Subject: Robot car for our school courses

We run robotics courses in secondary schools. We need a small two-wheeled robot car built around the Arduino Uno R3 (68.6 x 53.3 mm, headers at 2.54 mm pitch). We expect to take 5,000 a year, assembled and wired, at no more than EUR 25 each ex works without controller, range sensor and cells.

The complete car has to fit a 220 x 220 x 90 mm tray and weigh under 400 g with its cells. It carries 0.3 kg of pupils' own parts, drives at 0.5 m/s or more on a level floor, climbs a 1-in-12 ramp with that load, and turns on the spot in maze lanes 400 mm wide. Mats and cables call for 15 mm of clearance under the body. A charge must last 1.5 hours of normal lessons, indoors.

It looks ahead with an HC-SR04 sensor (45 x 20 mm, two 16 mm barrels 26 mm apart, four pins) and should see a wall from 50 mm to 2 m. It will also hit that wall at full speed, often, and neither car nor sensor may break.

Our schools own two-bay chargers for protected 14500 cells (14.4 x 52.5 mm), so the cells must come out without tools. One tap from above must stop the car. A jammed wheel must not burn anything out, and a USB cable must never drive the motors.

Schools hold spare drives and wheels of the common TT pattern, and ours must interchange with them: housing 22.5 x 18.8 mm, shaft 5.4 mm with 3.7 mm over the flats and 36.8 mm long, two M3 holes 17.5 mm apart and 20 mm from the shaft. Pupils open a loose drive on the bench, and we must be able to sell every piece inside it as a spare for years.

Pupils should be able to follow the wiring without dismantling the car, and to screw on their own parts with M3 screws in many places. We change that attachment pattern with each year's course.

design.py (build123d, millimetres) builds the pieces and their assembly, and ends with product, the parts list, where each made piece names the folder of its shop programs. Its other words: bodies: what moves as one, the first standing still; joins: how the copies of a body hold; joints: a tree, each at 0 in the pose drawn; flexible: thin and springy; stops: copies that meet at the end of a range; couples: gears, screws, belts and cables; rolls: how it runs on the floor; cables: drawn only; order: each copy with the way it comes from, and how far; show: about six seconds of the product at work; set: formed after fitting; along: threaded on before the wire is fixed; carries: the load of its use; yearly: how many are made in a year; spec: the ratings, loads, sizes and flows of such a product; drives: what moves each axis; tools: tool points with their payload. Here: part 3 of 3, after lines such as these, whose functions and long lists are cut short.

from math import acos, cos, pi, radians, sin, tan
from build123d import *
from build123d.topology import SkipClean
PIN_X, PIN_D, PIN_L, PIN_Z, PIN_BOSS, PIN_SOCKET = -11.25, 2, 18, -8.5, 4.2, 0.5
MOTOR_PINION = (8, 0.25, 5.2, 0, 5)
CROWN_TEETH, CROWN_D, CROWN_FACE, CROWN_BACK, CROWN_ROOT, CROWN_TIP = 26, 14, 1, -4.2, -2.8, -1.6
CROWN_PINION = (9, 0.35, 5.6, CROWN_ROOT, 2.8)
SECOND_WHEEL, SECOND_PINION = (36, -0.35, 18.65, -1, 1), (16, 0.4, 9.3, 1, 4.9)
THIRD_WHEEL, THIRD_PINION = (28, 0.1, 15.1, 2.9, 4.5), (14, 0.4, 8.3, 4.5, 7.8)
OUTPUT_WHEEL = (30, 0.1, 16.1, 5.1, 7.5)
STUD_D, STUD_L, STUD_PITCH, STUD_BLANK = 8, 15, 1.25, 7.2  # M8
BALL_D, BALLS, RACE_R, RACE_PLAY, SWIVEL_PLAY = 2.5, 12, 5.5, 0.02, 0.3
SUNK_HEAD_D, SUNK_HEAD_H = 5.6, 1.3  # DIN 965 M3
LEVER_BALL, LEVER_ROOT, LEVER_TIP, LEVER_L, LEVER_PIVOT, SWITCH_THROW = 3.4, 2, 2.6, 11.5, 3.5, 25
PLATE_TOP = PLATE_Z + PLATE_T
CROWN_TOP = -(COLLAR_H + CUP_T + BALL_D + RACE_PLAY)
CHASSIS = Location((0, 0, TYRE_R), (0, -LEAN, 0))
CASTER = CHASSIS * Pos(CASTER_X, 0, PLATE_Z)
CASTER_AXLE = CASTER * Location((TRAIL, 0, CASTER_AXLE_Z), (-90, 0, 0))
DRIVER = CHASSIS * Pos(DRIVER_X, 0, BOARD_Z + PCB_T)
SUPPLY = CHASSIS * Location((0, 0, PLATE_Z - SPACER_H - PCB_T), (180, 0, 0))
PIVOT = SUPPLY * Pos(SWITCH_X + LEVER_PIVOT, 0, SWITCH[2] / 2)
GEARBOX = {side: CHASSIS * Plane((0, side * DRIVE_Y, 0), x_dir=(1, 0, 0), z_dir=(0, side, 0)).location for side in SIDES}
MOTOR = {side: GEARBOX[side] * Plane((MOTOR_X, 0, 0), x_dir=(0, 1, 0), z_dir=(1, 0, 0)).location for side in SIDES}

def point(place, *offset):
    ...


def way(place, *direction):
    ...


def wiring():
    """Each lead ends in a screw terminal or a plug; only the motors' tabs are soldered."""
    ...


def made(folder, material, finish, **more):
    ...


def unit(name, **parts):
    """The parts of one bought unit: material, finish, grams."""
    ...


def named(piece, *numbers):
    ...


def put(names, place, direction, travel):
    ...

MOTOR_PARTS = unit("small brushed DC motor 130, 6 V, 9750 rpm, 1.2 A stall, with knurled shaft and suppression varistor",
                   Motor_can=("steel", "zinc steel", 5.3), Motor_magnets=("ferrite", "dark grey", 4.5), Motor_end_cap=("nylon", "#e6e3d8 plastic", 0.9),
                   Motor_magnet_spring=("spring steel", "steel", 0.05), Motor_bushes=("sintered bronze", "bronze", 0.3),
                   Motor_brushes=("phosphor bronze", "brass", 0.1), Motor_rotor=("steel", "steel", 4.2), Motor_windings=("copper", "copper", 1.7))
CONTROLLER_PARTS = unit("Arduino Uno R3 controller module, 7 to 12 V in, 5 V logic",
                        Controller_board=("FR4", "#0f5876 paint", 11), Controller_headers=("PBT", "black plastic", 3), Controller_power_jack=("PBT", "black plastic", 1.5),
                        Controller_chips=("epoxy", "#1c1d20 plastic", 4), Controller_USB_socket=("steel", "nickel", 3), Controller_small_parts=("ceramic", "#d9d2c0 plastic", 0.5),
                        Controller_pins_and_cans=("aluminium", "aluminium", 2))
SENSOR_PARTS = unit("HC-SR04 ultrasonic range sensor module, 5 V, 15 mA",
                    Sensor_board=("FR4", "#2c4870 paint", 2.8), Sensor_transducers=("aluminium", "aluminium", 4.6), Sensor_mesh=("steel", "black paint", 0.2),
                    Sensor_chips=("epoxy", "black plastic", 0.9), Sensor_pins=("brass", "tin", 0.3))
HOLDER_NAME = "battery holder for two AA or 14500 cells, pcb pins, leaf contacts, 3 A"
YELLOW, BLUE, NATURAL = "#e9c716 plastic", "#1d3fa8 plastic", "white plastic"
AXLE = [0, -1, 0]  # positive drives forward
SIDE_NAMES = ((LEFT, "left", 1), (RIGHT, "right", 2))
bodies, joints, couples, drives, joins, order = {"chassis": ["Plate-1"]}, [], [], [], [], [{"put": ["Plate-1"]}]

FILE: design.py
for side, name, n in SIDE_NAMES:
    box, motor = GEARBOX[side], MOTOR[side]
    base, cover, pin, pinion, crown, second, third, shaft, strap, tape, tie, rim, tyre = (f"{piece}-{n}" for piece in (
        "Gearbox base", "Gearbox cover", "Gear pin", "Motor pinion", "Crown gear", "Second gear", "Third gear", "Output gear shaft", "Motor strap", "Gearbox tape", "Cable tie", "Rim", "Tyre"))
    rotor, can, bracket = f"Motor rotor-{n}", f"Motor can-{n}", f"Motor bracket-{n}"
    bodies |= {f"{name} wheel": [shaft, rim, tyre], f"{name} third gear": [third], f"{name} second gear": [second], f"{name} crown gear": [crown],
               f"{name} rotor": [rotor, f"Motor windings-{n}", pinion]}
    for body, x in (("wheel", 0), ("third gear", PIN_X), ("second gear", 0), ("crown gear", PIN_X)):
        joints.append({"name": f"{name} {body}", "type": "hinge", "on": "chassis", "moves": f"{name} {body}", "at": point(box, x, 0, 0), "axis": AXLE})
    joints.append({"name": f"{name} rotor", "type": "hinge", "on": "chassis", "moves": f"{name} rotor", "at": point(motor), "axis": way(motor, 0, 0, 1)})
    couples += [
        {"follows": f"{name} third gear", "drive": f"{name} wheel", "ratio": -OUTPUT_WHEEL[0] / THIRD_PINION[0], "between": [third, shaft]},
        {"follows": f"{name} second gear", "drive": f"{name} third gear", "ratio": -THIRD_WHEEL[0] / SECOND_PINION[0], "between": [second, third]},
        {"follows": f"{name} crown gear", "drive": f"{name} second gear", "ratio": -SECOND_WHEEL[0] / CROWN_PINION[0], "between": [crown, second]},
        {"follows": f"{name} rotor", "drive": f"{name} crown gear", "ratio": side * CROWN_TEETH / MOTOR_PINION[0], "between": [pinion, crown]},
    ]
    drives.append({"joint": f"{name} wheel", "by": [can, rotor], "rated": 0.02, "peak": 0.08, "speed": 1200, "brake": False})
    joins += [[pin, base, "press"], [pinion, rotor, "press"], [rim, shaft, "press"], [strap, base, "snap"], [strap, cover, "snap"],
              [bracket, "Plate-1", "glue"],  # acrylic cement, on tenon and shoulders
              [tape, "Plate-1", "glue"], [tape, base, "glue"], [tape, cover, "glue"],  # tape and foam pads are self-adhesive
              [tie, "Plate-1", "tie"], [tie, base, "tie"],  # a ratchet strap drawn once round
              [tyre, rim, "clamp"]]
    order += [
        put(tape, CHASSIS, (0, 0, -1), 20),
        {"group": f"{name} gearmotor", "steps": [
            {"put": [base]},
            *[put(copy, box, (0, 0, 1), 35) for copy in (pin, crown, second, third, shaft, cover)],  # with grease, which isn't drawn
            put(named("Gearbox screw", 2 * n - 1, 2 * n), box, (0, 0, 1), 25),
            {"group": f"{name} motor", "steps": [{"put": [f"{part}-{n}" for part in MOTOR_PARTS]}, put(pinion, motor, (0, 0, 1), 10)]},
            put(f"@{name} motor", motor, (0, 0, -1), 30),
            put(strap, motor, (0, 0, -1), 30),
            put(bracket, box, (0, 0, -1), 15),
            put(named("Bracket screw", 2 * n - 1, 2 * n), box, (0, 0, 1), 30),
            put(named("Bracket nut", 2 * n - 1, 2 * n), box, (0, 0, -1), 10),  # snug, with a thread lock that suits acrylic, which isn't drawn
        ]},
        put(f"@{name} gearmotor", CHASSIS, (0, 0, -1), 30),
        {"put": [tie], "in_place": "threaded"},
    ]

bodies |= {"caster fork": ["Caster fork-1", "Caster rivet-1"], "caster wheel": ["Caster wheel-1"], "switch lever": ["Power switch lever-1"]}
joints += [
    {"name": "caster swivel", "type": "hinge", "on": "chassis", "moves": "caster fork", "at": point(CASTER, 0, 0, CROWN_TOP), "axis": way(CASTER, 0, 0, 1), "holds_by": "load"},
    {"name": "caster wheel", "type": "hinge", "on": "caster fork", "moves": "caster wheel", "at": point(CASTER_AXLE), "axis": AXLE},
    {"name": "power switch", "type": "hinge", "on": "chassis", "moves": "switch lever", "at": point(PIVOT), "axis": AXLE, "range": [0, SWITCH_THROW],  # a tap from above puts it to 0, off
     "holds_by": ["Power switch lever-1", "Power switch-1"]},
]
soldered = ["Bridge chip tab and leads-1", *named("Motor terminal clamps", 1, 2), "Supply terminal clamps-1", "Input header pins-1", *named("Jumper header pins", 1, 2),
            "Regulator header pins-1", *named("Capacitor base", 1, 2)]
joins += [
    ["Caster stud-1", "Lower race cup-1", "stake"], ["Caster rivet-1", "Caster fork-1", "stake"],
    *[[copy, "Driver board-1", "solder"] for copy in soldered],
    ["Input header-1", "Input header pins-1", "press"],
    *[[f"{part}-{k}", f"Jumper header pins-{k}", "press"] for part in ("Jumper header", "Jumper") for k in (1, 2)],
    *[[f"Regulator {part}-1", "Regulator header pins-1", "press"] for part in ("header", "jumper")],
    *[[pad, "Plate-1", "glue"] for pad in named("Foam pad", 1, 2, 3, 4, 5, 6)],
    *[[pad, "Driver board-1", "glue"] for pad in named("Foam pad", 1, 2)],
    *[[pad, "Controller board-1", "glue"] for pad in named("Foam pad", 3, 4, 5, 6)],
    *[[bed, other, "glue"] for bed in named("Sensor glue bed", 1, 2) for other in ("Plate-1", "Sensor transducers-1", "Sensor board-1")],
    *[[copy, "Battery board-1", "solder"] for copy in ("Cell holder contacts-1", "Power switch-1", "Driver lead socket pins-1", "Controller lead socket pins-1")],
    *[[cell, "Cell holder-1", "snap"] for cell in named("Cell", 1, 2)],
    *[[f"{lead} lead plug-1", f"{lead} lead socket pins-1", "press"] for lead in ("Driver", "Controller")],
    *[[f"{plug} plug pins-1", "Controller headers-1", "press"] for plug in ("Signal", "Power")],
    ["Input plug-1", "Input header pins-1", "press"], ["Sensor plug-1", "Sensor pins-1", "press"],
    ["Plug tongue-1", "Power plug-1", "glue"],  # epoxy, on the housing's plain side
    ["Harness tie-1", "Plate-1", "tie"],
]
above, below = (0, 0, 1), (0, 0, -1)
order += [
    {"group": "caster", "steps": [
        {"put": ["Caster stud-1"]},
        put("Upper race cup-1", CASTER, below, 15),
        put(named("Swivel ball", *range(1, BALLS + 1)), CASTER, below, 15),
        put("Caster fork-1", CASTER, below, 15),
        put(named("Swivel ball", *range(BALLS + 1, 2 * BALLS + 1)), CASTER, below, 30),
        put("Lower race cup-1", CASTER, below, 30),  # the balls are stuck in grease, and the stud's tail is peened before the wheel goes in
        put("Caster wheel-1", CASTER, below, 25),
        put("Caster rivet-1", CASTER, (0, 1, 0), 25),
    ]},
    put("@caster", CHASSIS, below, 25),
    put("Caster nut-1", CHASSIS, above, 15),  # 1 N m, with a thread lock that suits acrylic, which isn't drawn
    {"group": "supply", "steps": [
        {"put": ["Battery board-1"]},
        *[put([f"{lead} lead socket-1", f"{lead} lead socket pins-1"], SUPPLY, above, 15) for lead in ("Driver", "Controller")],
        put(["Power switch-1", "Power switch lever-1"], SUPPLY, above, 15),
        put(["Cell holder-1", "Cell holder contacts-1"], SUPPLY, above, 15),
        put(named("Holder screw", 1, 2), SUPPLY, above, 25),
        put(named("Holder nut", 1, 2), SUPPLY, below, 10),
    ]},
    put(named("Board screw", 1, 2, 3, 4), CHASSIS, above, 15),
    put(named("Board spacer", 1, 2, 3, 4), CHASSIS, below, 15),
    put("@supply", CHASSIS, below, 30),
    put(named("Board nut", 1, 2, 3, 4), CHASSIS, below, 25),
    put(named("Foam pad", 1, 2, 3, 4, 5, 6), CHASSIS, above, 10),
    {"group": "driver", "steps": [
        {"put": ["Driver board-1"]},
        *[put([f"Capacitor base-{k}", f"Capacitor-{k}"], DRIVER, above, 15) for k in (1, 2)],
        *[put([f"Motor terminal-{k}", f"Motor terminal clamps-{k}"], DRIVER, above, 15) for k in (1, 2)],
        put(["Supply terminal-1", "Supply terminal clamps-1"], DRIVER, above, 15),
        put(["Input header-1", "Input header pins-1"], DRIVER, above, 15),
        *[put([f"Jumper header-{k}", f"Jumper header pins-{k}"], DRIVER, above, 15) for k in (1, 2)],
        put(["Regulator header-1", "Regulator header pins-1"], DRIVER, above, 15),
        {"group": "bridge", "steps": [{"put": ["Heat sink-1"]}, put(["Bridge chip-1", "Bridge chip tab and leads-1"], DRIVER, (-1, 0, 0), 15), put("Heat sink screw-1", DRIVER, (-1, 0, 0), 15)]},
        put("@bridge", DRIVER, above, 20),
        put([*named("Jumper", 1, 2), "Regulator jumper-1"], DRIVER, above, 15),
    ]},
    put("@driver", CHASSIS, above, 25),
    put([f"{part}-1" for part in CONTROLLER_PARTS], CHASSIS, above, 30),
    {"group": "sensor", "steps": [{"put": [f"{part}-1" for part in SENSOR_PARTS]}, put("Sensor plug-1", CHASSIS, below, 15)]},
    put("@sensor", CHASSIS, above, 20),
    {"put": named("Sensor glue bed", 1, 2), "in_place": "poured"},  # it cures with the sensor's board held square to the window's front edge
    {"group": "power plug", "steps": [{"put": ["Power plug-1", "Power plug pins-1"]}, put("Plug tongue-1", CHASSIS, (0, 1, 0), 10)]},
    put("@power plug", CHASSIS, above, 20),
    put(["Signal plug-1", "Signal plug pins-1"], CHASSIS, above, 15),
    put("Input plug-1", CHASSIS, above, 15),
    put(["Driver lead plug-1", "Controller lead plug-1"], CHASSIS, (0, 1, 0), 10),
    {"put": ["Harness tie-1"], "in_place": "threaded"},
    put(named("Cell", 1, 2), CHASSIS, below, 20),  # they come out again for a two-bay charger
]
for side, name, n in SIDE_NAMES:
    order += [{"group": f"{name} road wheel", "steps": [{"put": [f"Rim-{n}"]}, put(f"Tyre-{n}", GEARBOX[side], above, 30)]}, put(f"@{name} road wheel", GEARBOX[side], above, 20)]

product = {
    "name": "Two-wheeled Arduino robot car",
    "yearly": 5000,
    "pieces": {
        "Plate": made("plate", "acrylic", "clear"),
        "Motor bracket": made("motor_bracket", "acrylic", "clear"),
        "Plug tongue": made("plug_tongue", "acrylic", "clear"),
        "Gearbox base": made("gearbox_base", "ABS", YELLOW),
        "Gearbox cover": made("gearbox_cover", "ABS", YELLOW),
        "Motor pinion": made("motor_pinion", "PA6", NATURAL),
        "Crown gear": made("crown_gear", "acetal (POM)", NATURAL),
        "Second gear": made("second_gear", "acetal (POM)", NATURAL),
        "Third gear": made("third_gear", "acetal (POM)", NATURAL),
        "Output gear shaft": made("output_shaft", "acetal (POM)", NATURAL),
        "Motor strap": made("motor_strap", "PP", "clear", flexible=True),
        "Rim": made("rim", "ABS", YELLOW),
        "Tyre": made("tyre", "rubber NR", "black rubber"),
        "Caster stud": made("caster_stud", "cold-heading steel C10C", "zinc steel", set=True,
                            threads=[{"male": True, "d": STUD_D, "pitch": STUD_PITCH, "from": [0, 0, STUD_PITCH], "to": [0, 0, STUD_L]}]),
        "Upper race cup": made("upper_race", "steel DC01", "zinc steel"),
        "Lower race cup": made("lower_race", "steel DC01", "zinc steel"),
        "Caster fork": made("caster_fork", "steel DC01", "zinc steel"),
        "Caster wheel": made("caster_wheel", "PA6", "#e4e1cc plastic"),
        "Driver board": made("driver_board", "FR4", "#cf2a1e plastic"),  # red solder mask
        "Battery board": made("battery_board", "FR4", "white plastic"),  # white solder mask
        "Heat sink": made("heat_sink", "aluminium 6063-T6", "black"),
        "Gearbox screw": {"bought": "TAPPING 1.7x14"},
        "Bracket screw": {"bought": "ISO7045 M3x25"},
        **{f"{use} nut": {"bought": "ISO4032 M3"} for use in ("Bracket", "Board", "Holder")},
        "Board screw": {"bought": "wafer head screw M3 x 12, cross recess, head 6 x 1", "material": "zinc steel", "finish": "zinc steel", "grams": 0.7,
                        "threads": [{"male": True, "d": 3, "pitch": 0.5, "from": [0, 0, 0], "to": [0, 0, -12]}]},
        "Holder screw": {"bought": "countersunk screw M3 x 6, cross recess, DIN 965, nylon", "material": "pa66", "finish": "natural white nylon", "grams": 0.06,
                         "threads": [{"male": True, "d": 3, "pitch": 0.5, "from": [0, 0, -SUNK_HEAD_H], "to": [0, 0, -6]}]},
        "Board spacer": {"bought": "round spacer M3 x 3, bore 3.2, outside 6, nylon", "material": "pa6", "finish": "natural white nylon", "grams": 0.07},
        "Gear pin": {"bought": "ISO2338 2x18"},
        "Swivel ball": {"bought": "BALL 2.5"},
        "Caster nut": {"bought": "ISO4032 M8"},
        "Heat sink screw": {"bought": "ISO7045 M3x6"},
        "Caster rivet": {"bought": "semi-tubular rivet 4 x 21, oval head, steel", "material": "zinc steel", "finish": "zinc steel", "grams": 2.2, "set": True},
        "Cable tie": {"bought": "cable tie 2.5 x 160, nylon, 80 N", "material": "pa66", "finish": "natural white nylon", "grams": 0.3, "flexible": True},
        "Harness tie": {"bought": "cable tie 2.5 x 100, nylon, 80 N", "material": "pa66", "finish": "natural white nylon", "grams": 0.2, "flexible": True},
        **MOTOR_PARTS, **CONTROLLER_PARTS, **SENSOR_PARTS,
        **unit("L298N dual bridge motor driver chip, Multiwatt 15, 46 V, 2 A a bridge", Bridge_chip=("epoxy", "black plastic", 1.4), Bridge_chip_tab_and_leads=("copper", "tin", 4.6)),
        **unit("terminal block, 2 poles, pcb 5.00 mm, 300 V, 10 A", Motor_terminal=("PA66", BLUE, 0.6), Motor_terminal_clamps=("brass", "nickel", 1)),
        **unit("terminal block, 3 poles, pcb 5.00 mm, 300 V, 10 A", Supply_terminal=("PA66", BLUE, 0.9), Supply_terminal_clamps=("brass", "nickel", 1.5)),
        **unit("snap-off header strip, 4 pins at 2.54 mm, 3 A", Input_header=("PBT", "black plastic", 0.1), Input_header_pins=("brass", "tin", 0.15)),
        **unit("snap-off header strip, 2 pins at 2.54 mm, 3 A", Jumper_header=("PBT", "black plastic", 0.05), Jumper_header_pins=("brass", "tin", 0.08)),
        **unit("jumper link, 2.54 mm pitch, 3 A", Jumper=("PBT", "black plastic", 0.1)),
        **unit("snap-off header strip, 2 pins at 2.00 mm, 2 A", Regulator_header=("PBT", "black plastic", 0.02), Regulator_header_pins=("brass", "tin", 0.04)),
        **unit("jumper link, 2.00 mm pitch, 1.5 A", Regulator_jumper=("PBT", "black plastic", 0.05)),
        **unit("electrolytic capacitor 220 uF 35 V, SMD 8 x 10", Capacitor=("aluminium", "aluminium", 0.8), Capacitor_base=("PPS", "black plastic", 0.1)),
        **unit("socket plug 1x4, 2.54 mm pitch, polarised KK housing with crimp contacts", Sensor_plug=("PA66", NATURAL, 0.6)),
        **unit("socket plug 1x4, 2.54 mm pitch, with crimp contacts", Input_plug=("PBT", "black plastic", 0.5)),
        **unit("pin plug 1x4, 2.54 mm pitch, with crimp pins", Signal_plug=("PBT", "black plastic", 0.4), Signal_plug_pins=("brass", "tin", 0.08)),
        **unit("pin plug 1x7, 2.54 mm pitch, with six crimp pins and a key", Power_plug=("PBT", "black plastic", 0.7), Power_plug_pins=("brass", "tin", 0.12)),
        **unit("clear neutral-cure silicone adhesive, a bead of 0.5 g", Sensor_glue_bed=("silicone", "clear", 0.5)),
        **unit("clear acrylic mounting tape 28 x 16 x 1", Gearbox_tape=("acrylic foam", "clear", 0.4)),
        **unit("double-sided foam pad 20 x 10 x 2", Foam_pad=("foam", "white foam", 0.07)),
        **unit("lithium-ion cell 14500, button top, 3.7 V, 1.2 Ah, 3 A, with protection board and PTC thermistor", Cell=("lithium-ion", NATURAL, 22)),
        "Cell holder": {"bought": HOLDER_NAME, "material": "PP", "finish": NATURAL, "grams": 8},
        "Cell holder contacts": {"bought": HOLDER_NAME, "material": "spring steel", "finish": "nickel", "grams": 0.8, "flexible": True},
        **unit("header JST XH, 2 poles, side entry, keyed, 3 A", Driver_lead_socket=("PA66", NATURAL, 0.2), Driver_lead_socket_pins=("brass", "tin", 0.1)),
        **unit("plug JST XH, 2 poles, keyed, with crimp contacts, 3 A", Driver_lead_plug=("PA66", NATURAL, 0.2)),
        **unit("header JST ZH, 2 poles, side entry, keyed, 1 A", Controller_lead_socket=("PA66", NATURAL, 0.06), Controller_lead_socket_pins=("brass", "tin", 0.04)),
        **unit("plug JST ZH, 2 poles, keyed, with crimp contacts, 1 A", Controller_lead_plug=("PA66", NATURAL, 0.06)),
        **unit("sub-miniature toggle switch SPDT, right-angle pcb pins, vertical throw, 28 V, 3 A", Power_switch=("brass", "nickel", 1.6), Power_switch_lever=("brass", "chrome", 0.4)),
    },
    "bodies": bodies,
    "joins": joins,
    "joints": joints,
    "couples": couples,
    "drives": drives,
    "stops": [{"joint": "power switch", "at": at, "between": ["Power switch lever-1", "Power switch-1"]} for at in (0, SWITCH_THROW)],
    "rolls": {"along": [-1, 0, 0], "wheels": [["left wheel", "Tyre-1"], ["right wheel", "Tyre-2"], ["caster wheel", "Caster wheel-1"]]},
    "tools": [{"on": "Plate-1", "at": point(CHASSIS, -40, 0, PLATE_TOP), "payload_kg": 0.3}],
    "carries": [{"on": ["Plate-1"], "newtons": 3}],
    # Rail 7.4 V (8.4 full), 0.95 A at rated torque, 1.9 A with both motors stalled:
    #   two cells > resettable fuse (1.5 A hold, 3 A trip, against shorts) > power switch (the stop) > XH plug (3 A), 22 AWG > the driver's VS terminal.
    # Rail 7 V, 65 mA: power switch > Schottky diode > ZH plug (1 A), 26 AWG > the controller's VIN.
    #   The diode keeps the controller's jack and USB socket from feeding the motors or the cells. The cells are charged outside the robot.
    # Rail 5 V, 40 mA: VS > regulator jumper (2.00 mm, 1.5 A) > the driver's 78M05 > bridge logic, lamp and both enable jumpers.
    # Rail 5 V, 65 mA: the controller's regulator > its chips, and the sensor (5V, GND; trigger A1, echo A0) by four wires along the neck.
    # Right motor, 6 V, 1.2 A stall: bridge A (2 A), OUT1 and OUT2, 22 AWG from the right terminal; inputs IN1 and IN2 from D7 and D6 (pulsed).
    # Left motor, 6 V, 1.2 A stall: bridge B (2 A), OUT3 and OUT4, 22 AWG from the left terminal; inputs IN3 and IN4 from D5 (pulsed) and D4.
    # The bridge drops 1.4 V running free and 2.3 V stalled, so a jammed motor takes 0.9 A (0.06 N m), which trips its own fuse on the warm driver (0.5 A hold and 1 A trip when cold).
    # The pulses hold the motors to 6 V on full cells. There are no brakes, encoders or fans; the bridge brakes a motor by shorting it.
    "cables": wiring(),
    "order": order,
    "show": [
        {"move": {"power switch": SWITCH_THROW}, "seconds": 0.4},
        {"move": {"roll": 220}, "seconds": 2},
        {"move": {"roll": 140, "caster swivel": 80}, "seconds": 1.3},
        {"move": {"roll": 200, "caster swivel": 0}, "seconds": 0.9},
        {"move": {"roll": 340}, "seconds": 1.4},
    ],
    "spec": {"grams": 330, "volts": 7.4, "watts": 4.5, "run_hours": 1.5},  # mass estimated: 280 g, and 50 g of battery
}
